**Kick-off: enclosed dynamic braking resistor**

Our customers fit variable frequency drives to hoists, fans and conveyors. When a motor slows, it feeds energy back and trips the drive. They need a braking resistor in its own ventilated enclosure to turn that energy into heat. We plan 2,000 a year.

**Electrical**
- 20 ohm, within 5%, cold. The drive switches it across a DC bus of about 390 V.
- 500 W continuous average in 40 °C indoor air, and 1,500 W for 5 s from running temperature.
- Power circuit insulated for 600 V: at least 8 mm through air and 10 mm over surfaces to earthed metal.
- A separate contact, 250 V and 1 A, opens on lasting overload and drops the drive's contactor.
- All metal that can be touched is earthed. The earth wire has an M5 lug.

**Installation**
- Room on the panel: 400 long, 120 wide, 150 mm high.
- Two existing 3/8 inch bolts on the centreline, 320 mm apart.
- Half-inch trade size conduit (22.2 mm holes) from either side, with power and control in separate runs.
- Field wires end in M5 ring lugs up to 10 mm wide.
- With the cover off, terminals, earth and mounting bolts must be within reach of ordinary tools.
- At most 4.5 kg, so one person can lift it into place.

**Safety and handling**
- No opening admits a 12 mm finger.
- The mounting surface is horizontal and non-combustible. The case may be too hot to touch, but stays below 250 °C at rated power.
- The heating element bears 200 N downward from rough transport, and each power connection 45 N.

**Money**
Works cost below €60, and no more than €20,000 for dedicated tooling.

We have a general sheet-metal, machining, welding, moulding and coil-winding shop with a paint line. Regular suppliers cover castings, technical ceramics, extrusions, rubber, plastics, cable and fasteners.

## Design

**What the drive asks of 20 ohms**

At 390 V the resistor takes 390 / 20 = 19.5 A, or 7.6 kW. An average of 500 W therefore allows 500 / 7,600 = 6.6% on-time. The continuous equivalent is 5 A. The element must store each pulse and release it slowly, so it needs thermal mass as well as surface.

I limit the wound surface to 1.5 W/cm², which asks for at least 333 cm².

**One tube, lying down**

An upright tube in the 150 mm height has about 90 mm left for turns after its end fittings. It would need a diameter of 333 / (π × 9) = 11.8 cm. With 8 mm of air each side that is 134 mm, against 120 mm of room. Two thin tubes lying side by side would fit, but they double the bands, insulators and rods, which works against the €60.

So one tube lies along the box. The coated winding is 66 mm across and 183 mm long, giving 379 cm² and 1.3 W/cm².

**Wire that can take a pulse**

The winding is 0.9 mm nickel-chromium wire, 61 turns at 3 mm pitch on a 60 mm core. Its length is 11.67 m and its section 0.636 mm², so 0.00109 × 11,670 / 0.636 = 20.0 ohm.

The 5 s overload brings 7,500 J. The wire weighs 62 g and holds about 28 J/K, so alone it would rise by some 270 K. Bare turns would take most of that, and hot turns only 2.1 mm apart could sag together. Refractory cement fixes them and shares the heat. It covers the wire by 2.1 mm and the bands by 2.5 mm.

The core is extruded cordierite, 220 mm long with a 46 mm bore. Two identical stainless bands, 12 × 1.5 mm, carry the wire ends. They are laser-cut, bent and rolled, then pinched tight on the core and spot-welded. Their ears hang in the incoming air, with the lug screw 20 mm below the core.

**Holding hot ceramic without cracking it**

Clips round the core would load it at points. Instead, an M6 rod through the bore squeezes partition, insulator, core, insulator and rear support together, so the ceramic works in compression. The rod outgrows the core when hot, by an estimated 0.8 mm. A double-coil spring washer keeps an estimated 110 N of the initial 200 N.

One dry-pressed steatite insulator serves both ends, which saves a die. Its key engages the core and its two pegs engage the metal plate, so the ears stay pointing down. Six 7 mm holes let air through the bore.

The core's fired length varies by about 1%, or 2.2 mm. Open slots in the rear support's feet allow 3 mm of travel for a long core.

**A hot chamber and a wiring room**

Terminals beside the element would bake. A 2 mm galvanised partition separates them. Air enters through 16 slots low in each side, 90 cm² in all, and leaves through 45 cm² in the top and 11 cm² in the end flap. The slots are 6.35 mm wide, because of the finger limit.

The rear support's bright sole runs under the element. It shades the floor and carries the far lead on three lanced bridges.

The overload contact is a bought bimetal switch that opens at 150 °C. On the element it would sit near 400 °C even at rated load, so it goes on the partition, whose seat I estimate at 135 °C at most at 500 W in 40 °C air.

The terminal block is pressed steatite with four nickel-plated brass links. Each link is screwed from behind, and deep wells keep those live screw heads 10.1 mm from the partition.

**A case that opens without disturbing the conduit**

A flat floor under a deep hood is easy to fold, but the conduit would have to come off with the hood. I make the base a deep channel with the knockouts in its sides, and close it with a cover that forms the top and most of both ends. The wiring-end wall is only 46 mm high, so it doesn't block the way to the field screws at 52 mm.

Both are 1.2 mm steel, powder coated. The two weigh about 1.7 kg. In 2 mm sheet they would add 1.15 kg and bring the product to 4.7 kg, over the limit.

Press tools for two such large parts would consume the tooling budget. At 2,000 a year, turret punching and a brake suit them, and the rear support too. The partition is laser-cut and folded. The channel is deeper than it is wide, so each bottom edge is bent in two strokes to let the punch clear the opposite wall.

Paint insulates, so lands are masked at the earth and support studs, the partition rivets, the cover screws and the rating plate's rivets.

**Bought parts**

These are the switch, silicone grommets, rod, studs, clinch nuts, rivets, screws, nuts and washers. Power leads have mica-glass insulation rated 450 °C, since I estimate the bands at 260 °C. The control leads are PTFE.

**Wired on the bench, then lowered in**

1. Fit bands to the core, wind and weld the wire, then pour and bake the cement.
2. Screw links into the block; fit block, switch and grommets to the partition.
3. Stack the element on the rod, shut the spring washer, lock the nut and connect the leads.
4. Press studs and clinch nuts into the base.
5. Lower the wired unit into the base 22 mm nearer the wiring end than its final place, slide it back under the top flanges and onto the studs, rivet the partition and tighten the support.
6. Fit the earth hardware, test, and close the cover.

The element is thus wired before it enters a channel 99 mm wide.

**Check against the brief**

- Resistance: 20.0 ohm nominal; each unit to be tested against the 5%.
- 500 W and case below 250 °C: to be tested. I estimate 185 °C at the hottest spot in 25 °C air, so about 200 °C in 40 °C air, which the powder coat must also bear.
- 1,500 W for 5 s: to be tested.
- Insulation distances: the ear tip is 11.3 mm above the sole, and the path over an insulator is about 32 mm. The bare lug barrels come closest to earthed metal, so the target is to be tested there.
- Overload contact: rating met, 250 V and 10 A against 1 A; set point to be tested in a heat run.
- Earthing: rivets and screws bond base, partition and cover on bare lands; continuity to be tested on each unit. The metal rating plate would stay unearthed if it were riveted on over paint, so the cover is masked round its two rivets as well, inside and out. Their bond is to be tested too.
- Room: met, 358.7 × 104 × 130.1 mm over screw and rivet heads, within 400 × 120 × 150.
- Mounting and conduit: met, with 11.1 mm holes 320 mm apart and two 22.2 mm knockouts each side.
- Lugs and access: met for lugs, earth and bolts. The link channels are 11 mm wide, a 24 mm socket passes down to both bolts, and the earth nut is open from above. Not shown for the field screws and the flap's screw: the room ends at most 83 mm from the field screws, too near for an ordinary screwdriver. The buyer must say if the space beyond is free, or these screws must face up.
- Mass: met, 3.57 kg against 4.5 kg.
- Finger: met, 6.35 mm slots and 11.1 mm bolt holes against 12 mm.
- 200 N: met by calculation. The core sees 200 × 220 / 4 / 13,900 = 0.8 MPa, against 60 MPa for cordierite. If loose fits put one end's 100 N on a single insulator peg, it sees 8 MPa in shear and 16 MPa in bending; steatite bears 120 MPa in bending.
- 45 N: met by calculation. Sideways on an ear it gives about 80 MPa at the cement, against some 115 MPa yield for the hot stainless steel. It also turns the element with 45 × 50 = 2,250 Nmm; if one end takes all of that, its two pegs see 125 N each, or 10 MPa in shear. On a field screw it puts 73 N on the link's M3 screw, which bears 1,500 N.
- Cost and tooling: not costed. Shared end parts and general sheet-metal tools serve both. Before release both need supplier prices, dies included.

One weak spot I can't accept: the switch is slow, and if the drive's transistor fails closed, 7.6 kW may burn the element open first. Before release the resistor's circuit needs a DC fuse that carries the 5 s overload, yet is proved in burn-out tests to clear both 19.5 A and the lower current that the rectified mains alone would feed, before the wire burns through. Protection against that fault is therefore missed: the fuse's rating and a place cool enough for it have still to be worked out, and the model doesn't have it.

These weak spots stay open. At a steady 500 W the links run near 105 °C, so installers need 125 °C wire; the buyer must confirm they can fit it, or the wiring room needs vents. The label is polyester film on a hot cover, and its spot must be measured in the heat run; if too hot for film, the label must be metal.

design.py (build123d, millimetres) builds the pieces and their assembly, and ends with product, the parts list, where each made piece names the folder of its shop programs. Its other words: joins: how the copies of a body hold; after: joints that move first; flexible: thin and springy; order: each copy with the way it comes from, and how far; stands: false if it is held, hung or bolted down; mounted: what a wall, door or bench holds; set: formed after fitting; along: threaded on before the wire is fixed; in_place: wound, tied or threaded where it sits; yearly: how many are made in a year; spec: the ratings, loads, sizes and flows of such a product; tools: tool points with their payload; harnesses: wires and cables with their ends, holds and runs, cut to length.

FILE: design.py
"""Enclosed dynamic braking resistor, 20 ohm, 500 W. The vented end is at y = 0, the wiring end toward +y."""
from math import atan, cos, degrees, hypot, pi, radians, sin, sqrt

from build123d import *

INCH = 25.4
LENGTH, WIDTH, HEIGHT = 14 * INCH, 4 * INCH, 5 * INCH

# Sheet metal
SHEET, BEND_R = 1.2, 1
OUTER_R = BEND_R + SHEET
BASE_L, BASE_H = LENGTH - 2 * OUTER_R, HEIGHT - SHEET
LIP_W, LIP_L = 15, 298  # top flanges for the cover screws; they stop at the wiring room, where the partition drops in
LIP_RELIEF_W, LIP_RELIEF_H = 1.2, 2.8  # a slit where each top flange ends
# Each end wall laps the short flap, so the box is shut with the cover on either way round
END_WALLS = [(0, 1, 2 * INCH), (BASE_L + BEND_R, -1, 46)]  # y of the outer face, way inward, height
HEEL, HEEL_ANGLE = 4, 25  # each long bottom edge is rounded in two strokes, so the punch clears the far wall
HEEL_W, HEEL_H = HEEL * cos(radians(HEEL_ANGLE)), HEEL * sin(radians(HEEL_ANGLE))
SEAM, RELIEF_W, RELIEF_L, RELIEF_H = 0.3, 4.8, 2.8, 3.7
SHORT_FLAP, LONG_FLAP = 3.25 * INCH, 4.875 * INCH  # both folded square
CLEAR = {3: 3.4, 4: 4.5, 5: 5.5, 6: 6.6}  # clearance holes by thread

# Vents: groups of four slots
SLOT_L, SLOT_W, SLOT_PITCH, SLOTS = 1.75 * INCH, INCH / 4, INCH / 2, 4
GROUP_PITCH, GROUPS = 2.25 * INCH, 4
VENT_Y, SIDE_VENT_Z, FLAP_VENT_Z = 150, 1.5 * INCH, 3.5 * INCH

# Knockouts for 1/2 in trade size conduit; their cut and its two ties are drawn as a plain step
KNOCKOUT_D, KNOCKOUT_STEP = 22.2, 0.5
KNOCKOUTS = [(328, INCH), (328, 4 * INCH)]  # y, z
MOUNT_D, MOUNT_Y, MOUNT_PITCH = 11.1, 14, 320  # for 3/8 in bolts, with a free way down for a socket 24 across
MOUNTS = [(0, MOUNT_Y), (0, MOUNT_Y + MOUNT_PITCH)]

# Cover screws, rivets, rating plate and label
TRUSS_D, TRUSS_L, TRUSS_HEAD_D, TRUSS_HEAD_H = 5, 8, 11.8, 3.1
COVER_HOLE = 6.6  # oversize, for the scatter of the base's bends
COVER_SCREWS = [(sx * 43, BASE_L / 2 + sy * 4.5 * INCH) for sy in (-1, 1) for sx in (-1, 1)]
FLAP_SCREW_Z = 16  # a fifth screw holds the long flap's foot to the end wall
SIDE_RIVET_D, PLATE_RIVET_D = 4.8, 3.2
RIVET_PLAY, COATED_PLAY = 0.1, 0.3  # in bare holes, and in the painted parts: powder narrows the side rivets' holes, but the plate rivets' masked ones stay looser
RIVET_Y = 296.5
SIDE_RIVETS = [(RIVET_Y, 8), (RIVET_Y, 115.5)]
PLATE_W, PLATE_L, PLATE_T, PLATE_R, PLATE_Y = 79, 56, 0.8, 1.5, 322
PLATE_RIVET_X = (-34, 34)
LABEL_W, LABEL_L, LABEL_T, LABEL_R, LABEL_Y = 38, 16, 0.2, 1, 282

# Element: 61 turns of 0.9 mm NiCr 80/20 on a cordierite tube, with turns and bands embedded in cement
WATTS, AMPS = 500, 5
AXIS_Z = 70
CORE_D, CORE_BORE, CORE_L = 60, 46, 220
WIRE_D, TURNS, PITCH, RESISTIVITY = 0.9, 61, 3, 1.09e-3  # ohm mm
COIL_R = (CORE_D + WIRE_D) / 2
OHMS = RESISTIVITY * TURNS * hypot(2 * pi * COIL_R, PITCH) / (pi * WIRE_D**2 / 4)  # 20.0
CEMENT_D, CEMENT_L, COLLAR_D, COLLAR_L = 66, CORE_L - 1, 68, 22  # thicker over the bands; the core's end faces stay bare
BAND_W, BAND_T, BAND_AT = 12, 1.5, 101  # BAND_AT: from the core's middle
BAND_BEND_R = 4  # wide knees: pinching them in at the weld draws the band tight, and takes up 1% of the core's girth
EAR_GAP = 0.1  # the ears are spot-welded face to face, and drawn just apart
SHORT_EAR_R, EAR_HOLE_R, EAR_TIP_R = 43, 50, 56  # the long ear stands the lug off in the incoming air
LEAD_ANGLE = degrees(atan(PITCH / (2 * pi * COIL_R)))
TAIL_BEND_R, TAIL_L = 1.5, 10
TAIL_RISE = sqrt((COIL_R + BAND_T) ** 2 - COIL_R**2) - TAIL_BEND_R  # tangent up onto the band

# End insulators and tie rod. A key in the core and two pegs in each plate keep the ears pointing down
BOSS_D, BOSS_H, DISC_T, SPIGOT_D, SPIGOT_H = 24, 6, 5, CORE_BORE - 1.5, 5
AIR_HOLE_D, AIR_HOLE_R, AIR_HOLES = 7, 16, 6
KEY_W, KEY_AT, KEY_PLAY = 6, 22.5, 1  # a square key, its middle so far from the axis
PEG_D, PEG_H, PEG_X = 4, 2.5, (-9, 9)
ROD_HOLES = [(0, CLEAR[6]), *[(x, CLEAR[PEG_D]) for x in PEG_X]]  # x, diameter
ROD_L, ROD_OUT = 268, 1.5  # M6; how far it stands out of its lock nut in the wiring room
# The nut is run up until its double-coil washer shuts. The hot rod outgrows the core by 0.8, which leaves 110 N.
COIL_WASHER = (6.2, 12.7, 2.8)  # bore, outside, height when shut

# Partition and rear support
PARTITION_T, PARTITION_BEND_R, FLANGE_L = 2, 2, 24
PARTITION_PLAY = 0.3  # a side, to slide in; the rivets draw it shut
PARTITION_W = WIDTH - 2 * (SHEET + PARTITION_PLAY)
PARTITION_Z = (3, 122)
CREST_W, CREST_Z = 70, BASE_H - 0.5  # between the top flanges it rises to the cover
HOT_Y = RIVET_Y - FLANGE_L / 2  # the partition's face toward the element
COOL_Y = HOT_Y + PARTITION_T  # and toward the wiring room
ELEMENT_Y = HOT_Y - BOSS_H - DISC_T - CORE_L / 2
SUPPORT_Y = 2 * ELEMENT_Y - HOT_Y  # the support's face toward the element
SUPPORT_T, SUPPORT_BEND_R, SUPPORT_W, SUPPORT_EYE = 1.5, 1.5, 32, AXIS_Z - SHEET
SUPPORT_H = SUPPORT_EYE + BOSS_D / 2
# The support's sole runs on under the element: it carries the far lead, and its bright zinc shades the floor.
SOLE_W, SOLE_L, FOOT_L, FOOT_RELIEF = 66, 248, 12, 2.5
STUD_D, STUD_X, STUD_BACK, STUD_TRAVEL = 5, (-25.5, 25.5), 3, 3
STUDS = [(x, SUPPORT_Y - STUD_BACK) for x in STUD_X]
SLIDE_IN = 22  # the wired unit is lowered so far from its place, then pushed under the top flanges and onto the studs
LEAD_X, SLEEVE_D, TIE_Y = 21, 4.1, (115, 175, 235)  # stainless ties hold the far lead in its glass sleeve
BRIDGE_L, BRIDGE_W, BRIDGE_H = 20, 5, 3
GROMMETS, GROMMET_HOLE, GROMMET_BORE, GROMMET_D, GROMMET_LIP = [(3, 12), (LEAD_X, 12)], 6.4, 3.5, 10, 2

# Earth: four steel rivets and the support's studs bond the partition, five screws the cover, and two rivets the rating plate, all on bare lands
EARTH_AT = (-23, 339)  # M5 flush stud in the floor; a first nut makes it fast, the green one clamps the lug
LAND_D, HEAD_LAND_D = 16, 10  # masked from the powder: inside the base, and under the cover screws' heads
PLATE_LAND_D = 9  # masked too, on both faces of the cover round the plate's rivets; the plate hides the outer lands

# Terminal block: poles T1, T2 (thermal switch) and R1, R2 (resistor), M5 screws for ring lugs
POLES, POLE_PITCH, BARRIER_T, BARRIER_H = 4, 14, 3, 14
BLOCK_L, BLOCK_W, BLOCK_T, BLOCK_Z = POLES * POLE_PITCH + BARRIER_T, 36, 17, 43
BLOCK_EAR_L, BLOCK_EAR_W, BLOCK_EAR_T, BLOCK_SCREW_X = 86, 18, 7, (-36, 36)
WELL_D, WELL_DEPTH, TIP_ROOM_D, TIP_ROOM_DEPTH = 8, 13, 6, 3
POLE_X = [(k - (POLES - 1) / 2) * POLE_PITCH for k in range(POLES)]
LINK_L, LINK_W, LINK_T, TERMINAL_PITCH = 29, 10, 6, 18
LUG_T = 0.8  # a lead's ring lug, clamped under its washer

# Thermal switch: 1/2 in disc type with 6.3 x 0.8 quick-connect tabs
TRIP_C = 150
SWITCH_AT, SWITCH_D, SWITCH_H, SWITCH_CAP = (-26, 110), 16, 9, 4
SWITCH_EAR_PITCH, SWITCH_EAR_D, SWITCH_EAR_T = 24, 7, 0.6
TAB_W, TAB_T, TAB_PITCH, TAB_L = 6.3, 0.8, 11, 9
SWITCH_SCREWS = [(SWITCH_AT[0] + s * SWITCH_EAR_PITCH / 2, SWITCH_AT[1]) for s in (-1, 1)]

# Holes in the partition: (x, z), diameter
PARTITION_HOLES = [((x, AXIS_Z), d) for x, d in ROD_HOLES] + [(at, GROMMET_HOLE) for at in GROMMETS] + [(SWITCH_AT, SWITCH_D + 0.5)]
PARTITION_SCREWS = {3: SWITCH_SCREWS, 4: [(x, BLOCK_Z) for x in BLOCK_SCREW_X]}
PARTITION_HOLES += [(at, CLEAR[d]) for d, places in PARTITION_SCREWS.items() for at in places]

# Standard parts by thread
PAN_HEAD = {3: (5.6, 2.4), 4: (8, 3.1), 5: (9.5, 3.7)}  # ISO 7045: diameter, height
NUT = {3: (5.5, 2.4), 4: (7, 3.2), 5: (8, 4.7), 6: (10, 5.2)}  # ISO 4032: across flats, height
THIN_NUT = {6: (10, 3)}  # ISO 4035
CLINCH_D, CLINCH_H, CLINCH_HOLE, CLINCH_SHANK = 8.7, 2, 6.4, 0.9  # self-clinching nut M5
WASHER = {3: (3.2, 7, 0.5), 4: (4.3, 9, 0.8), 5: (5.3, 10, 1)}  # ISO 7089: bore, outside, thickness
WAVE_T = 0.5  # DIN 137 A, pressed flat
TOOTHED_D, TOOTHED_T, TOOTH_GAP, TEETH = 10, 0.6, 2, 8  # DIN 6797 A, M5; the teeth are drawn untwisted

ON_FACE = (Align.CENTER, Align.CENTER, Align.MIN)
UNDER_FACE = (Align.CENTER, Align.CENTER, Align.MAX)
ASTRIDE = (Align.MIN, Align.CENTER, Align.MIN)


def folded(*corners, thickness=SHEET, radius=BEND_R):
    """Section of a bent sheet whose outside runs anticlockwise through the corners."""
    with BuildSketch() as section:
        with BuildLine():
            FilletPolyline(*corners, radius=radius + thickness)
            offset(amount=thickness, side=Side.LEFT)
        make_face()
    return section.sketch


def make_base():
    side = WIDTH / 2
    channel = [(0, 0), (side - HEEL_W, 0), (side, HEEL_H), (side, BASE_H)]
    with BuildPart() as base:
        with BuildSketch(Plane.XZ):
            add(folded(*channel, (side - LIP_W, BASE_H)))
        extrude(amount=LIP_L, dir=(0, 1, 0))
        with BuildSketch(Plane.XZ.offset(-LIP_L)):
            add(folded(*channel))
        extrude(amount=BASE_L - LIP_L, dir=(0, 1, 0))
        with Locations((0, LIP_L, BASE_H - LIP_RELIEF_H)):
            Box(side, LIP_RELIEF_W, LIP_RELIEF_H, align=Align.MIN, mode=Mode.SUBTRACT)
        # low end walls, with an open seam and a square relief at the corner
        for y, inward, height in END_WALLS:
            with Locations((0, y, 0)):
                Box(side, 2 * OUTER_R, OUTER_R, align=ASTRIDE, mode=Mode.SUBTRACT)
            with BuildSketch(Plane.YZ):
                add(folded(*[(y, height), (y, 0), (y + inward * RELIEF_L, 0)][::inward]))
            extrude(amount=side - SHEET - SEAM, dir=(1, 0, 0))
            with Locations((side - RELIEF_W, y, 0)):
                Box(RELIEF_W, 2 * RELIEF_L, RELIEF_H, align=ASTRIDE, mode=Mode.SUBTRACT)
        # air inlets and rivet holes
        with BuildSketch(Plane.YZ.offset(side)):
            with Locations((VENT_Y, SIDE_VENT_Z)), GridLocations(GROUP_PITCH, SLOT_PITCH, GROUPS, SLOTS):
                Rectangle(SLOT_L, SLOT_W)
            with Locations(SIDE_RIVETS):
                Circle((SIDE_RIVET_D + COATED_PLAY) / 2)
        extrude(amount=-SHEET, mode=Mode.SUBTRACT)
        # knockouts, part-sheared outward
        for face, mode in ((side, Mode.ADD), (side - SHEET, Mode.SUBTRACT)):
            with BuildSketch(Plane.YZ.offset(face)), Locations(KNOCKOUTS):
                Circle(KNOCKOUT_D / 2)
            extrude(amount=KNOCKOUT_STEP, mode=mode)
        mirror(about=Plane.YZ)
        with Locations(Plane.XY.offset(BASE_H)), Locations(COVER_SCREWS):
            Hole(CLINCH_HOLE / 2, SHEET)
        with Locations(FLAP_SEAT):
            Hole(CLINCH_HOLE / 2, SHEET)
        with Locations(MOUNTS):
            Hole(MOUNT_D / 2)
        with Locations(*STUDS, EARTH_AT):
            Hole(STUD_D / 2)
    return base.part


def make_cover():
    near, far = -OUTER_R, BASE_L + OUTER_R
    with BuildPart() as cover:
        with BuildSketch(Plane.YZ):
            add(folded((far, HEIGHT - LONG_FLAP), (far, HEIGHT), (near, HEIGHT), (near, HEIGHT - SHORT_FLAP)))
        extrude(amount=WIDTH / 2, both=True)
        with BuildSketch(Plane.XY.offset(HEIGHT)):
            with Locations((0, VENT_Y)), GridLocations(SLOT_PITCH, GROUP_PITCH, SLOTS, GROUPS):
                Rectangle(SLOT_W, SLOT_L)
            with Locations(COVER_SCREWS):
                Circle(COVER_HOLE / 2)
            with Locations([(x, PLATE_Y) for x in PLATE_RIVET_X]):
                Circle((PLATE_RIVET_D + COATED_PLAY) / 2)
        with BuildSketch(Plane.XZ.offset(OUTER_R)):
            with Locations((0, FLAP_VENT_Z)), GridLocations(SLOT_PITCH, 0, SLOTS, 1):
                Rectangle(SLOT_W, SLOT_L)
        extrude(amount=-SHEET, mode=Mode.SUBTRACT)
        with Locations(FLAP_SEAT * Pos(Z=SHEET)):
            Hole(COVER_HOLE / 2, SHEET)
    return cover.part


def make_partition():
    side, (bottom, top) = PARTITION_W / 2, PARTITION_Z
    with BuildPart() as partition:
        with BuildSketch(Plane.XY.offset(bottom)):
            add(folded((-side, FLANGE_L), (-side, 0), (side, 0), (side, FLANGE_L), thickness=PARTITION_T, radius=PARTITION_BEND_R))
        extrude(amount=top - bottom, dir=(0, 0, 1))
        with Locations((0, PARTITION_T / 2, top)):
            Box(CREST_W, PARTITION_T, CREST_Z - top, align=ON_FACE)
        for at, d in PARTITION_HOLES:
            with Locations(Plane.XZ), Locations(at):
                Hole(d / 2)
        with Locations(Plane.YZ), Locations([(y - HOT_Y, z) for y, z in SIDE_RIVETS]):
            Hole((SIDE_RIVET_D + RIVET_PLAY) / 2)
    return partition.part


def make_rear_support():
    with BuildPart() as support:
        # sole, with a foot each side of the upright; open slots slide onto the studs and take up the core's fired length
        with BuildSketch():
            with Locations((0, -FOOT_L)):
                Rectangle(SOLE_W, FOOT_L + SOLE_L, align=(Align.CENTER, Align.MIN))
                Rectangle(SUPPORT_W + 2 * FOOT_RELIEF, FOOT_L + FOOT_RELIEF, align=(Align.CENTER, Align.MIN), mode=Mode.SUBTRACT)
            for x in STUD_X:
                SlotCenterPoint((x, -FOOT_L), (x, STUD_TRAVEL - STUD_BACK), CLEAR[STUD_D], mode=Mode.SUBTRACT)
        extrude(amount=SUPPORT_T)
        with BuildSketch(Plane.YZ):
            add(folded((-SUPPORT_T, SUPPORT_H), (-SUPPORT_T, 0), (FOOT_RELIEF, 0), thickness=SUPPORT_T, radius=SUPPORT_BEND_R))
        extrude(amount=SUPPORT_W / 2, both=True)
        for x, d in ROD_HOLES:
            with Locations(Plane.XZ), Locations((x, SUPPORT_EYE)):
                Hole(d / 2)
        # lanced bridges for the lead's ties
        for face, mode in ((SUPPORT_T, Mode.ADD), (0, Mode.SUBTRACT)):
            with BuildSketch(Plane.YZ.offset(LEAD_X)), Locations([(y - SUPPORT_Y, face) for y in TIE_Y]):
                Trapezoid(BRIDGE_L, BRIDGE_H, 45, align=(Align.CENTER, Align.MIN))
            extrude(amount=BRIDGE_W / 2, both=True, mode=mode)
    return support.part


def make_rating_plate():
    with BuildPart() as plate:
        with BuildSketch():
            RectangleRounded(PLATE_W, PLATE_L, PLATE_R)
        extrude(amount=PLATE_T)
        with Locations([(x, 0) for x in PLATE_RIVET_X]):
            Hole((PLATE_RIVET_D + RIVET_PLAY) / 2)
    return plate.part


def make_label():
    with BuildPart() as label:
        with BuildSketch():
            RectangleRounded(LABEL_W, LABEL_L, LABEL_R)
        extrude(amount=LABEL_T)
    return label.part


def make_core():
    with BuildPart() as core:
        with BuildSketch():
            Circle(CORE_D / 2)
            Circle(CORE_BORE / 2, mode=Mode.SUBTRACT)
            with Locations((KEY_AT, 0)):
                RectangleRounded(KEY_W + KEY_PLAY, KEY_W + KEY_PLAY, 1, mode=Mode.SUBTRACT)
        extrude(amount=CORE_L / 2, both=True)
    return core.part


def tail_path(way):
    """An end of the wire leaves the core on a tangent and turns along the axis onto its band."""
    end = Vector(COIL_R, 0, way * TURNS * PITCH / 2)
    knee = end + Vector(0, way * (TAIL_RISE + TAIL_BEND_R), 0).rotate(Axis.X, LEAD_ANGLE)
    return end, knee, knee + (0, 0, way * (TAIL_BEND_R + TAIL_L))


def make_winding():
    with BuildPart() as winding:
        with BuildLine() as path:
            for k in range(TURNS):
                Helix(PITCH, PITCH, COIL_R, (0, 0, (k - TURNS / 2) * PITCH))
            for way in (1, -1):
                FilletPolyline(*tail_path(way), radius=TAIL_BEND_R)
        with BuildSketch(Plane(tail_path(-1)[-1])):
            Circle(WIRE_D / 2)
        sweep(path=path.wire())
    return winding.part


def band_outline(depth):
    """A ring with its ears toward -x, so far out from the band's inner face."""
    with BuildSketch() as outline:
        Circle(CORE_D / 2 + depth)
        Rectangle(EAR_TIP_R, EAR_GAP + 2 * depth, align=(Align.MAX, Align.CENTER))
        fillet(outline.vertices().group_by(Axis.X)[1], BAND_BEND_R + BAND_T - depth)
    return outline.sketch


def make_terminal_band():
    with BuildPart() as band:
        with BuildSketch():
            add(band_outline(BAND_T))
            add(band_outline(0), mode=Mode.SUBTRACT)
            with Locations((-SHORT_EAR_R, 0)):
                Rectangle(EAR_TIP_R, 2 * BAND_T, align=Align.MAX, mode=Mode.SUBTRACT)
        extrude(amount=BAND_W / 2, both=True)
        with Locations(Plane.XZ), Locations((-EAR_HOLE_R, 0)):
            Hole(CLEAR[5] / 2)
    return band.part


def make_cement_coat():
    # the wire's bed is drawn square, and as a flat pocket at each tail
    with BuildPart() as bed:
        with BuildLine():
            Helix(PITCH, PITCH, COIL_R)
        with BuildSketch(Plane.XZ), Locations((CORE_D / 2, 0)):
            Rectangle(2 * WIRE_D, WIRE_D)
        sweep(is_frenet=True)
    with BuildPart() as coat:
        with Locations([(0, 0, s * (CEMENT_L - COLLAR_L) / 2) for s in (1, -1)]):
            Cylinder(COLLAR_D / 2, COLLAR_L)
        Cylinder(CEMENT_D / 2, CEMENT_L)
        fillet(coat.edges().filter_by(GeomType.CIRCLE).group_by(SortBy.RADIUS)[-1], 0.9)
        Hole(CORE_D / 2)
        with BuildSketch(Plane.XY.offset(BAND_AT), Plane.XY.offset(-BAND_AT)):
            add(band_outline(BAND_T))
        extrude(amount=BAND_W / 2, both=True, mode=Mode.SUBTRACT)
        with BuildSketch(Plane.YZ.offset(COIL_R + 0.6 * WIRE_D)):
            for end, _, tip in (tail_path(1), tail_path(-1)):
                with Locations(((end.Y + tip.Y) / 2, (end.Z + tip.Z) / 2)):
                    Rectangle(TAIL_RISE + TAIL_BEND_R + 2 * WIRE_D, TAIL_L + TAIL_BEND_R + 2 * WIRE_D)
        extrude(amount=-2 * BAND_T, mode=Mode.SUBTRACT)
        with Locations([(0, 0, (k - TURNS / 2) * PITCH) for k in range(TURNS)]):
            add(bed.part, mode=Mode.SUBTRACT)
    return coat.part


def make_end_insulator():
    with BuildPart() as insulator:
        Cylinder(BOSS_D / 2, BOSS_H, align=ON_FACE)
        with Locations((0, 0, BOSS_H)):
            Cylinder(CORE_D / 2, DISC_T, align=ON_FACE)
            Cylinder(SPIGOT_D / 2, DISC_T + SPIGOT_H, align=ON_FACE)
        rims = insulator.edges().filter_by(GeomType.CIRCLE).group_by(Axis.Z)
        chamfer(rims[0] + rims[1] + rims[-1], 0.8)
        with BuildSketch(Plane.XY.offset(BOSS_H + DISC_T)), Locations((0, KEY_AT)):
            RectangleRounded(KEY_W, KEY_W, 1)
        extrude(amount=SPIGOT_H)
        with Locations([(x, 0) for x in PEG_X]):
            Cylinder(PEG_D / 2, PEG_H, align=UNDER_FACE)
        chamfer(insulator.edges().group_by(Axis.Z)[0], 0.5)
        Hole(CLEAR[6] / 2)
        with PolarLocations(AIR_HOLE_R, AIR_HOLES):
            Hole(AIR_HOLE_D / 2)
    return insulator.part


def make_terminal_block():
    with BuildPart() as block:
        Box(BLOCK_L, BLOCK_W, BLOCK_T + BARRIER_H, align=ON_FACE)
        fillet(block.edges().filter_by(Axis.Z), 1)
        with BuildSketch():
            RectangleRounded(BLOCK_EAR_L, BLOCK_EAR_W, 4)
        extrude(amount=BLOCK_EAR_T)
        with Locations([(x, 0) for x in BLOCK_SCREW_X]):
            Hole(CLEAR[5] / 2)
        # a channel for each link, with room for the terminal screws' tips
        with Locations([(x, 0, BLOCK_T) for x in POLE_X]):
            Box(POLE_PITCH - BARRIER_T, BLOCK_W, BARRIER_H, align=ON_FACE, mode=Mode.SUBTRACT)
            Hole(CLEAR[3] / 2)
            with GridLocations(0, TERMINAL_PITCH, 1, 2):
                Hole(TIP_ROOM_D / 2, TIP_ROOM_DEPTH)
        # wells keep the live heads of the link screws 10 mm from the partition
        with Locations([(x, 0) for x in POLE_X]):
            Cylinder(WELL_D / 2, WELL_DEPTH, align=ON_FACE, mode=Mode.SUBTRACT)
    return block.part


def make_terminal_link():
    with BuildPart() as link:
        Box(LINK_W, LINK_L, LINK_T, align=ON_FACE)
        Hole(3 / 2)  # M3
        with GridLocations(0, TERMINAL_PITCH, 1, 2):
            Hole(5 / 2)  # M5
    return link.part


def make_thermal_switch():
    with BuildPart() as switch:
        with BuildSketch():
            Circle(SWITCH_D / 2 + 1.5)
            SlotCenterToCenter(SWITCH_EAR_PITCH, SWITCH_EAR_D)
        extrude(amount=SWITCH_EAR_T)
        with GridLocations(SWITCH_EAR_PITCH, 0, 2, 1):
            Hole(CLEAR[3] / 2)
        Cylinder(SWITCH_D / 2, SWITCH_CAP, align=UNDER_FACE)
        Cylinder(SWITCH_D / 2, SWITCH_H, align=ON_FACE)
        with Locations((0, 0, SWITCH_H)), GridLocations(TAB_PITCH, 0, 2, 1):
            Box(TAB_T, TAB_W, TAB_L, align=ON_FACE)
    return switch.part


def make_grommet():
    with BuildPart() as grommet:
        Cylinder(GROMMET_D / 2, GROMMET_LIP, align=UNDER_FACE)
        Cylinder(GROMMET_HOLE / 2, PARTITION_T, align=ON_FACE)
        with Locations((0, 0, PARTITION_T)):
            Cylinder(GROMMET_D / 2, GROMMET_LIP, align=ON_FACE)
        Hole(GROMMET_BORE / 2)
    return grommet.part


def cross_recess(top, span):
    """The room that a cross-head driver takes in a head of this height."""
    with BuildPart() as recess:
        with BuildSketch(Plane.XZ, Plane.YZ):
            Polygon((-span / 2, top), (0, top - span / 2), (span / 2, top), align=None)
        extrude(amount=span / 10, both=True)
    return recess.part


def make_cover_screw():
    r, head_r, rim = TRUSS_D / 2, TRUSS_HEAD_D / 2, 0.6
    with BuildPart() as screw:
        with BuildSketch(Plane.XZ):
            with BuildLine():
                Polyline((0, TRUSS_HEAD_H), (0, -TRUSS_L), (r - rim, -TRUSS_L), (r, rim - TRUSS_L), (r, 0), (head_r, 0), (head_r, rim))
                TangentArc((0, TRUSS_HEAD_H), (head_r, rim), tangent=(1, 0))
            make_face()
        revolve()
        add(cross_recess(TRUSS_HEAD_H, TRUSS_D), mode=Mode.SUBTRACT)
    return screw.part


def make_pan_screw(d, length):
    head_d, head_h = PAN_HEAD[d]
    with BuildPart() as screw:
        Cylinder(head_d / 2, head_h, align=ON_FACE)
        fillet(screw.edges().sort_by(Axis.Z)[-1], head_h / 2)
        Cylinder(d / 2, length, align=UNDER_FACE)
        add(cross_recess(head_h, d), mode=Mode.SUBTRACT)
    return screw.part


def make_blind_rivet(d, grip):
    """As set: a domed head of 2 d, and the bulb behind the grip."""
    r, bore, bulb = d / 2, 0.3 * d, 0.7 * d
    with BuildPart() as rivet:
        with BuildSketch(Plane.XZ):
            with BuildLine():
                Polyline((bore, r / 2), (bore, -grip - d), (r, -grip - d), (bulb, -grip - r), (bulb, -grip),
                         (r, -grip), (r, 0), (d, 0), (d, 0.3))
                TangentArc((bore, r / 2), (d, 0.3), tangent=(1, 0))
            make_face()
        revolve()
    return rivet.part


def make_nut(d, sizes=NUT):
    flats, height = sizes[d]
    with BuildPart() as nut:
        with BuildSketch():
            RegularPolygon(flats / 2, 6, major_radius=False)
        extrude(amount=height)
        Hole(d / 2)
    return nut.part


def make_washer(bore, outside, thickness):
    with BuildPart() as washer:
        Cylinder(outside / 2, thickness, align=ON_FACE)
        Hole(bore / 2)
    return washer.part


def make_clinch_nut():
    with BuildPart() as nut:
        Cylinder(CLINCH_D / 2, CLINCH_H, align=ON_FACE)
        Cylinder(CLINCH_HOLE / 2, CLINCH_SHANK, align=UNDER_FACE)
        Hole(TRUSS_D / 2)
    return nut.part


def make_toothed_washer():
    with BuildPart() as washer:
        add(make_washer(WASHER[STUD_D][0], TOOTHED_D, TOOTHED_T))
        with PolarLocations(TOOTHED_D / 2, TEETH):
            Box(TOOTH_GAP, TOOTH_GAP, TOOTHED_T, align=ON_FACE, mode=Mode.SUBTRACT)
    return washer.part


def make_rod(d, length, align=ON_FACE):
    with BuildPart() as rod:
        Cylinder(d / 2, length, align=align)
    return rod.part


def on_partition(x, z, lift=0):
    """A place on the wiring side of the partition, its z axis toward the wiring end."""
    return Pos(x, COOL_Y + lift, z) * Rot(X=-90)


# Places. The element's own z runs along +y and its x points up, so the ears hang in the cool air below.
ELEMENT = Plane((0, ELEMENT_Y, AXIS_Z), x_dir=(0, 0, 1), z_dir=(0, 1, 0)).location
EARS = [Pos(0, ELEMENT_Y + s * BAND_AT, AXIS_Z - EAR_HOLE_R) * Rot(Y=90) for s in (1, -1)]
EAR_FACE = EAR_GAP / 2 + BAND_T
ROD_NUTS = [on_partition(0, AXIS_Z), Pos(0, SUPPORT_Y - SUPPORT_T - COIL_WASHER[2], AXIS_Z) * Rot(X=90)]
FLAP_SEAT = Pos(0, END_WALLS[1][0], FLAP_SCREW_Z) * Rot(X=-90)
COVER_SEATS = [Pos(x, y, BASE_H) for x, y in COVER_SCREWS] + [FLAP_SEAT]  # where the cover lies on the base
EARTH_SEAT = Pos(*EARTH_AT, SHEET + TOOTHED_T)
EARTH_LUG = EARTH_SEAT * Pos(Z=WASHER[5][2] + NUT[5][1])
HOT_SEATS = {d: [Pos(x, HOT_Y, z) * Rot(X=90) for x, z in places] for d, places in PARTITION_SCREWS.items()}
WELLS = [on_partition(x, BLOCK_Z, WELL_DEPTH) * Rot(X=180) for x in POLE_X]
M5_SEATS = [ear * Pos(Z=EAR_FACE + LUG_T) for ear in EARS] + [Pos(x, y, SHEET + SUPPORT_T) for x, y in STUDS]
ON_WASHER, ON_WAVE = Pos(Z=WASHER[5][2]), Pos(Z=WASHER[5][2] + WAVE_T)
LINK_TOP = BLOCK_T + LINK_T
WIRED = [on_partition(x, BLOCK_Z - TERMINAL_PITCH / 2, LINK_TOP) for x in POLE_X]
FIELD = [on_partition(x, BLOCK_Z + TERMINAL_PITCH / 2, LINK_TOP) for x in POLE_X]  # a screwdriver reaches these over the end wall
TERMINALS = [seat * Pos(Z=LUG_T) for seat in WIRED] + FIELD
TABS = [on_partition(*SWITCH_AT, SWITCH_H + TAB_L / 2) * Pos(X=s * TAB_PITCH / 2) for s in (-1, 1)]

if __name__ == "__main__":
    band, insulator, link = make_terminal_band(), make_end_insulator(), make_terminal_link()
    cover_screw, band_screw, terminal_screw = make_cover_screw(), make_pan_screw(5, 12), make_pan_screw(5, 8)
    block_screw, link_screw, switch_screw = make_pan_screw(4, 16), make_pan_screw(3, 8), make_pan_screw(3, 6)
    side_rivet = make_blind_rivet(SIDE_RIVET_D, SHEET + PARTITION_PLAY + PARTITION_T)
    plate_rivet = make_blind_rivet(PLATE_RIVET_D, SHEET + PLATE_T)
    clinch_nut, floor_stud, grommet = make_clinch_nut(), make_rod(STUD_D, 12), make_grommet()
    nut3, nut4, nut5, nut6 = (make_nut(d) for d in NUT)
    lock6 = make_nut(6, THIN_NUT)
    washer4, washer5 = (make_washer(*WASHER[d]) for d in (4, 5))
    wave3, wave4, wave5 = (make_washer(*WASHER[d][:2], WAVE_T) for d in (3, 4, 5))
    assembly = Compound(children=[
        Location() * make_base(),  # Base-1
        Location() * make_cover(),  # Cover-1
        Pos(0, PLATE_Y, HEIGHT) * make_rating_plate(),  # Rating plate-1
        Pos(0, LABEL_Y, HEIGHT) * make_label(),  # Label-1
        Pos(Y=HOT_Y) * make_partition(),  # Partition-1
        Pos(0, SUPPORT_Y, SHEET) * make_rear_support(),  # Rear support-1
        ELEMENT * make_core(),  # Core-1
        ELEMENT * make_winding(),  # Winding-1
        *[ELEMENT * Pos(Z=s * BAND_AT) * band for s in (1, -1)],  # Terminal band
        ELEMENT * make_cement_coat(),  # Cement coat-1
        Pos(0, HOT_Y, AXIS_Z) * Rot(X=90) * insulator,  # End insulator-1
        Pos(0, SUPPORT_Y, AXIS_Z) * Rot(Z=180) * Rot(X=90) * insulator,  # End insulator-2
        ROD_NUTS[0] * Pos(Z=NUT[6][1] + THIN_NUT[6][1] + ROD_OUT) * make_rod(6, ROD_L, UNDER_FACE),  # Tie rod-1
        on_partition(0, BLOCK_Z) * make_terminal_block(),  # Terminal block-1
        *[on_partition(x, BLOCK_Z, BLOCK_T) * link for x in POLE_X],  # Terminal link
        *[seat * wave3 for seat in WELLS + HOT_SEATS[3]],  # Spring washer M3
        *[seat * Pos(Z=WAVE_T) * link_screw for seat in WELLS],  # Link screw
        *[seat * wave5 for seat in TERMINALS],  # Terminal washer
        *[seat * Pos(Z=WAVE_T) * terminal_screw for seat in TERMINALS],  # Terminal screw
        *[on_partition(x, BLOCK_Z, BLOCK_EAR_T) * washer4 for x in BLOCK_SCREW_X],  # Washer M4
        *[on_partition(x, BLOCK_Z, BLOCK_EAR_T + WASHER[4][2]) * block_screw for x in BLOCK_SCREW_X],  # Block screw
        *[seat * wave4 for seat in HOT_SEATS[4]],  # Spring washer M4
        *[seat * Pos(Z=WAVE_T) * nut4 for seat in HOT_SEATS[4]],  # Nut M4
        on_partition(*SWITCH_AT) * make_thermal_switch(),  # Thermal switch-1
        *[on_partition(*at, SWITCH_EAR_T) * switch_screw for at in SWITCH_SCREWS],  # Switch screw
        *[seat * Pos(Z=WAVE_T) * nut3 for seat in HOT_SEATS[3]],  # Nut M3
        *[on_partition(*at, -PARTITION_T) * grommet for at in GROMMETS],  # Grommet
        Pos(*EARTH_AT) * make_rod(STUD_D, 18),  # Earth stud-1
        Pos(*EARTH_AT, SHEET) * make_toothed_washer(),  # Toothed washer-1
        EARTH_SEAT * ON_WASHER * nut5,  # Bonding nut-1
        EARTH_LUG * ON_WAVE * nut5,  # Earth nut-1
        *[Pos(x, y) * floor_stud for x, y in STUDS],  # Floor stud
        *[ear * Pos(Z=EAR_GAP / 2) * Rot(X=180) * band_screw for ear in EARS],  # Band screw
        *[seat * washer5 for seat in M5_SEATS + [EARTH_LUG, EARTH_SEAT]],  # Washer M5
        *[seat * ON_WASHER * wave5 for seat in M5_SEATS + [EARTH_LUG]],  # Spring washer M5
        *[seat * ON_WAVE * nut5 for seat in M5_SEATS],  # Nut M5
        ROD_NUTS[1] * Rot(X=180) * make_washer(*COIL_WASHER),  # Rod spring washer-1
        *[seat * nut6 for seat in ROD_NUTS],  # Nut M6
        *[seat * Pos(Z=NUT[6][1]) * lock6 for seat in ROD_NUTS],  # Lock nut M6
        *[seat * Pos(Z=-SHEET) * Rot(X=180) * clinch_nut for seat in COVER_SEATS],  # Clinch nut
        *[Pos(s * WIDTH / 2, y, z) * Rot(Y=s * 90) * side_rivet for s in (1, -1) for y, z in SIDE_RIVETS],  # Side rivet
        *[Pos(x, PLATE_Y, HEIGHT + PLATE_T) * plate_rivet for x in PLATE_RIVET_X],  # Plate rivet
        *[seat * Pos(Z=SHEET) * cover_screw for seat in COVER_SEATS],  # Cover screw
    ])

RIGHT, LEFT, WIRING_END, VENT_END, ABOVE, BELOW = (1, 0, 0), (-1, 0, 0), (0, 1, 0), (0, -1, 0), (0, 0, 1), (0, 0, -1)


def put(piece, numbers, way, travel=30):
    return {"put": [f"{piece}-{n}" for n in numbers], "from": way, "travel": travel}


def nut_on(thread, numbers, way, pieces=("Washer", "Spring washer", "Nut")):
    return [put(f"{piece} {thread}", numbers, way, 20) for piece in pieces]


def ring_lug(copy, seat, out, metal="nickel-plated"):
    return {"on": copy, "by": f"ring M5 {metal} uninsulated", "at": seat.position, "out": out, "row": seat.z_axis.direction}


POWER_LEAD = "AWG14 white mica glass 450 C 600 V"  # nickel-plated strands, as thick as the grommets' bore
STAINLESS = {"material": "stainless steel 304", "finish": "stainless steel"}
SPRING_STAINLESS = {"material": "stainless spring steel 301", "finish": "stainless steel"}

product = {
    "name": "Enclosed dynamic braking resistor, 20 ohm 500 W",
    "yearly": 2000,
    "pieces": {
        "Base": {"folder": "base", "material": "steel DC01", "finish": "#85888a paint"},
        "Cover": {"folder": "cover", "material": "steel DC01", "finish": "#85888a paint"},
        "Rating plate": {"folder": "rating_plate", "material": "stainless steel 304", "finish": "stainless steel"},
        "Label": {"folder": "label", "material": "polyester film", "finish": "#d9d6c3 plastic"},
        "Partition": {"folder": "partition", "material": "galvanised steel DX51D", "finish": "zinc steel"},
        "Rear support": {"folder": "rear_support", "material": "galvanised steel DX51D", "finish": "zinc steel"},
        "Core": {"folder": "core", "material": "ceramic C410", "finish": "#8a7354 ceramic"},
        "Winding": {"folder": "winding", "material": "nichrome", "finish": "nichrome", "flexible": True},
        "Cement coat": {"folder": "cement_coat", "material": "cement", "finish": "#3d4a42 ceramic"},
        "Terminal band": {"folder": "terminal_band", "material": "stainless steel 304", "finish": "stainless steel"},
        "End insulator": {"folder": "end_insulator", "material": "ceramic steatite", "finish": "#d8cfb8 ceramic"},
        "Terminal block": {"folder": "terminal_block", "material": "ceramic steatite", "finish": "#d8cfb8 ceramic"},
        "Terminal link": {"folder": "terminal_link", "material": "brass C360", "finish": "nickel"},
        "Thermal switch": {"bought": f"bimetal disc thermal cut-out switch, normally closed, opens at {TRIP_C} C, 250 V 10 A",
                           "material": "ceramic steatite", "finish": "#e4e0d6 ceramic", "grams": 8},
        "Grommet": {"bought": f"silicone grommet for a {GROMMET_HOLE} hole in {PARTITION_T} mm sheet, bore {GROMMET_BORE}",
                    "material": "silicone", "finish": "black rubber"},
        "Tie rod": {"bought": f"ROD M6x{ROD_L}", "material": "alloy steel 42CrMo4", "finish": "blackened steel"},  # too hot for zinc
        "Earth stud": {"bought": "STUD M5x18"},  # the flush head isn't drawn
        "Floor stud": {"bought": "STUD M5x12"},  # the flush head isn't drawn
        "Clinch nut": {"bought": "CLINCH M5"},
        "Toothed washer": {"bought": "toothed lock washer DIN 6797 A 5.3", "material": "spring steel", "finish": "zinc steel"},
        "Bonding nut": {"bought": "ISO4032 M5"},
        "Earth nut": {"bought": "ISO4032 M5", "finish": "green paint"},  # green-dyed zinc, which conducts
        "Band screw": {"bought": "ISO7045 M5x12", **STAINLESS},
        "Rod spring washer": {"bought": "double-coil spring washer BS 4464 type D M6", **SPRING_STAINLESS},
        "Terminal screw": {"bought": "ISO7045 M5x8"},
        "Terminal washer": {"bought": "DIN137 M5", **SPRING_STAINLESS},
        "Block screw": {"bought": "ISO7045 M4x16"},
        "Link screw": {"bought": "ISO7045 M3x8"},
        "Switch screw": {"bought": "ISO7045 M3x6"},
        **{f"Washer M{d}": {"bought": f"ISO7089 M{d}", **STAINLESS} for d in (4, 5)},
        **{f"Spring washer M{d}": {"bought": f"DIN137 M{d}", **SPRING_STAINLESS} for d in (3, 4, 5)},
        **{f"Nut M{d}": {"bought": f"ISO4032 M{d}", **STAINLESS} for d in NUT},
        **{f"Lock nut M{d}": {"bought": f"ISO4035 M{d}", **STAINLESS} for d in THIN_NUT},
        "Side rivet": {"bought": "blind rivet ISO 15979 4.8 x 8", "material": "steel", "finish": "#85888a paint", "set": True},
        "Plate rivet": {"bought": "blind rivet ISO 15979 3.2 x 6", "material": "steel", "finish": "zinc steel", "set": True},
        "Cover screw": {"bought": "cross recessed truss head screw JIS B 1111 M5 x 8", "material": "steel", "finish": "zinc steel",
                        "threads": [{"male": True, "d": TRUSS_D, "pitch": 0.8, "from": [0, 0, 0], "to": [0, 0, -TRUSS_L]}]},
    },
    "joins": [
        *[[f"Terminal band-{n}", "Core-1", "crimp"] for n in (1, 2)],  # pinched tight at the ears, which are then welded together
        *[["Winding-1", f"Terminal band-{n}", "weld"] for n in (1, 2)],  # spot welds, both electrodes from outside
        *[["Cement coat-1", copy, "glue"] for copy in ("Core-1", "Winding-1", "Terminal band-1", "Terminal band-2")],  # the cement's own bond
        # self-clinching: the sheet flows into a groove under knurls, drawn as a plain shank
        *[[stud, "Base-1", "press"] for stud in ("Floor stud-1", "Floor stud-2", "Earth stud-1")],
        *[[f"Clinch nut-{n}", "Base-1", "press"] for n in range(1, 6)],
        # blind rivets: the mandrel upsets the bulb, and its broken stub isn't drawn
        *[[f"Side rivet-{n}", "Partition-1", "stake"] for n in range(1, 5)],
        *[[f"Plate rivet-{n}", "Cover-1", "stake"] for n in (1, 2)],
        ["Label-1", "Cover-1", "glue"],  # self-adhesive
    ],
    "order": [
        {"put": ["Base-1"]},
        put("Floor stud", (1, 2), BELOW),
        put("Earth stud", [1], BELOW),
        put("Clinch nut", range(1, 5), BELOW),
        put("Clinch nut", [5], VENT_END),
        {"group": "element", "steps": [
            {"put": ["Core-1"]},
            put("Terminal band", [1], WIRING_END),
            put("Terminal band", [2], VENT_END),
            {"put": ["Winding-1"], "in_place": "wound"},
            {"put": ["Cement coat-1"], "in_place": "poured"},
            put("Band screw", (1, 2), LEFT)]},
        {"group": "block", "steps": [
            {"put": ["Terminal block-1"]},
            put("Terminal link", range(1, 5), WIRING_END),
            put("Spring washer M3", range(1, 5), VENT_END),
            put("Link screw", range(1, 5), VENT_END)]},
        {"group": "unit", "steps": [
            {"put": ["Partition-1"]},
            put("Grommet", (1, 2), WIRING_END),
            {"put": ["@block"], "from": WIRING_END, "travel": 30},
            put("Washer M4", (1, 2), WIRING_END),
            put("Block screw", (1, 2), WIRING_END),
            *nut_on("M4", (1, 2), VENT_END, ("Spring washer", "Nut")),
            put("Thermal switch", [1], WIRING_END),
            put("Switch screw", (1, 2), WIRING_END),
            put("Spring washer M3", (5, 6), VENT_END),
            put("Nut M3", (1, 2), VENT_END),
            put("Tie rod", [1], VENT_END),
            *nut_on("M6", [1], WIRING_END, ("Nut", "Lock nut")),
            put("End insulator", [1], VENT_END, ROD_L),
            {"put": ["@element"], "from": VENT_END, "travel": ROD_L},
            put("End insulator", [2], VENT_END),
            put("Rear support", [1], VENT_END, ROD_L),
            put("Rod spring washer", [1], VENT_END),
            *nut_on("M6", [2], VENT_END, ("Nut", "Lock nut")),
            *nut_on("M5", (1, 2), RIGHT),
            put("Terminal washer", range(1, 9), WIRING_END),
            put("Terminal screw", range(1, 9), WIRING_END)]},
        {"put": ["@unit"], "path": [(0, SLIDE_IN, 0), (0, 0, HEIGHT)]},
        put("Side rivet", (1, 2), RIGHT),
        put("Side rivet", (3, 4), LEFT),
        *nut_on("M5", (3, 4), ABOVE),
        put("Toothed washer", [1], ABOVE),
        put("Washer M5", [6], ABOVE),
        put("Bonding nut", [1], ABOVE),
        *nut_on("M5", [5], ABOVE, ("Washer", "Spring washer")),
        put("Earth nut", [1], ABOVE),
        {"group": "lid", "steps": [
            {"put": ["Cover-1"]},
            put("Rating plate", [1], ABOVE),
            put("Plate rivet", (1, 2), ABOVE),
            put("Label", [1], ABOVE)]},
        {"put": ["@lid"], "from": ABOVE, "travel": HEIGHT},
        put("Cover screw", [5], WIRING_END),
        put("Cover screw", range(1, 5), ABOVE),
    ],
    "harnesses": [
        {"name": "Power leads", "after": "Lock nut M6-2",
         "ends": {"near": ring_lug("Terminal band-1", EARS[0] * Pos(Z=EAR_FACE), Vector(BELOW).rotate(Axis.X, 60), "nickel"),
                  "far": ring_lug("Terminal band-2", EARS[1] * Pos(Z=EAR_FACE), Vector(BELOW).rotate(Axis.X, 75), "nickel"),
                  **{f"R{n}": {**ring_lug(f"Terminal link-{n + 2}", WIRED[n + 1], BELOW), "fitted_in_place": True} for n in (1, 2)}},
         "holds": {**{f"g{n}": {"by": f"Grommet-{n}", "at": (x, HOT_Y + PARTITION_T / 2, z), "along": WIRING_END} for n, (x, z) in enumerate(GROMMETS, 1)},
                   **{f"t{n}": {"tie": "Rear support-1", "material": "stainless steel", "along": WIRING_END,
                                "at": (LEAD_X, y, SHEET + SUPPORT_T + BRIDGE_H + SLEEVE_D / 2)} for n, y in enumerate(TIE_Y, 1)}},
         "runs": [["near", 12, "g1", 35, "R1"],
                  {"via": ["far", 51, "t1", 61, "t2", 61, "t3", 54, "g2"], "cover": "white glass sleeve"},  # it butts against the grommet
                  ["g2", 35, "R2"]],
         "wires": [["R1", "R1.1", "near.1", POWER_LEAD, AMPS], ["R2", "R2.1", "far.1", POWER_LEAD, AMPS]]},
        {"name": "Switch leads", "after": "Lock nut M6-2",  # down the channel between the block and the partition's flange
         "ends": {**{f"tab{n}": {"on": "Thermal switch-1", "by": "flag 6.3 uninsulated", "at": TABS[n - 1].position, "out": BELOW} for n in (1, 2)},
                  **{f"T{n}": ring_lug(f"Terminal link-{n}", WIRED[n - 1], BELOW) for n in (1, 2)}},
         "runs": [{"via": ["tab1", 103, (-34, 305, 70), (-34, 305, 18), "T1"], "dressed": True},
                  {"via": ["tab2", 134, (-34, 301, 70), (-34, 301, 10), (-14, 303, 10), "T2"], "dressed": True}],
         "wires": [[f"T{n}", f"T{n}.1", f"tab{n}.1", "AWG18 yellow PTFE 600 V", 1] for n in (1, 2)]},
    ],
    "spec": {
        # insulated for 600 V; the drive pulses it from its DC bus, to 100 V and 5 A rms
        # the drive has its own fuses, but the DC fuse that the resistor's circuit needs is still missing
        # T1-T2 go in the coil circuit of the drive's line contactor
        "volts": 600, "amps": AMPS, "hz": 0, "ka": 5, "bil_kv": 6, "ohms": round(OHMS, 1),
        "watts": WATTS, "watts_lost": WATTS, "cooling": "AN", "hot": {"Winding-1": 450}, "ip": 20,  # hottest turns; the mean is about 420 C
        "size": [LENGTH + TRUSS_HEAD_H, WIDTH + SIDE_RIVET_D / 2, HEIGHT + TRUSS_HEAD_H], "grams": 3570,  # over rivet and screw heads
        "loads": [{"on": "Core-1", "newtons": 200, "way": BELOW}, {"on": "Terminal band-2", "newtons": 45, "way": BELOW}],
        "swap": {"pull": ABOVE, "grip": "Base-1", "release": "cover screws, field wires and two mounting bolts", "live": False, "tools": True},
        "mates": [["Earth stud-1", "stud M5"], ["Base-1", f"holes {MOUNT_PITCH}"],
                  *[["Base-1", "knockout for 1/2 in conduit", (s * WIDTH / 2, y, z), (s, 0, 0)] for s in (-1, 1) for y, z in KNOCKOUTS]],
    },
    "stands": False,  # bolted down through the floor
    "mounted": ["Base-1"],
}
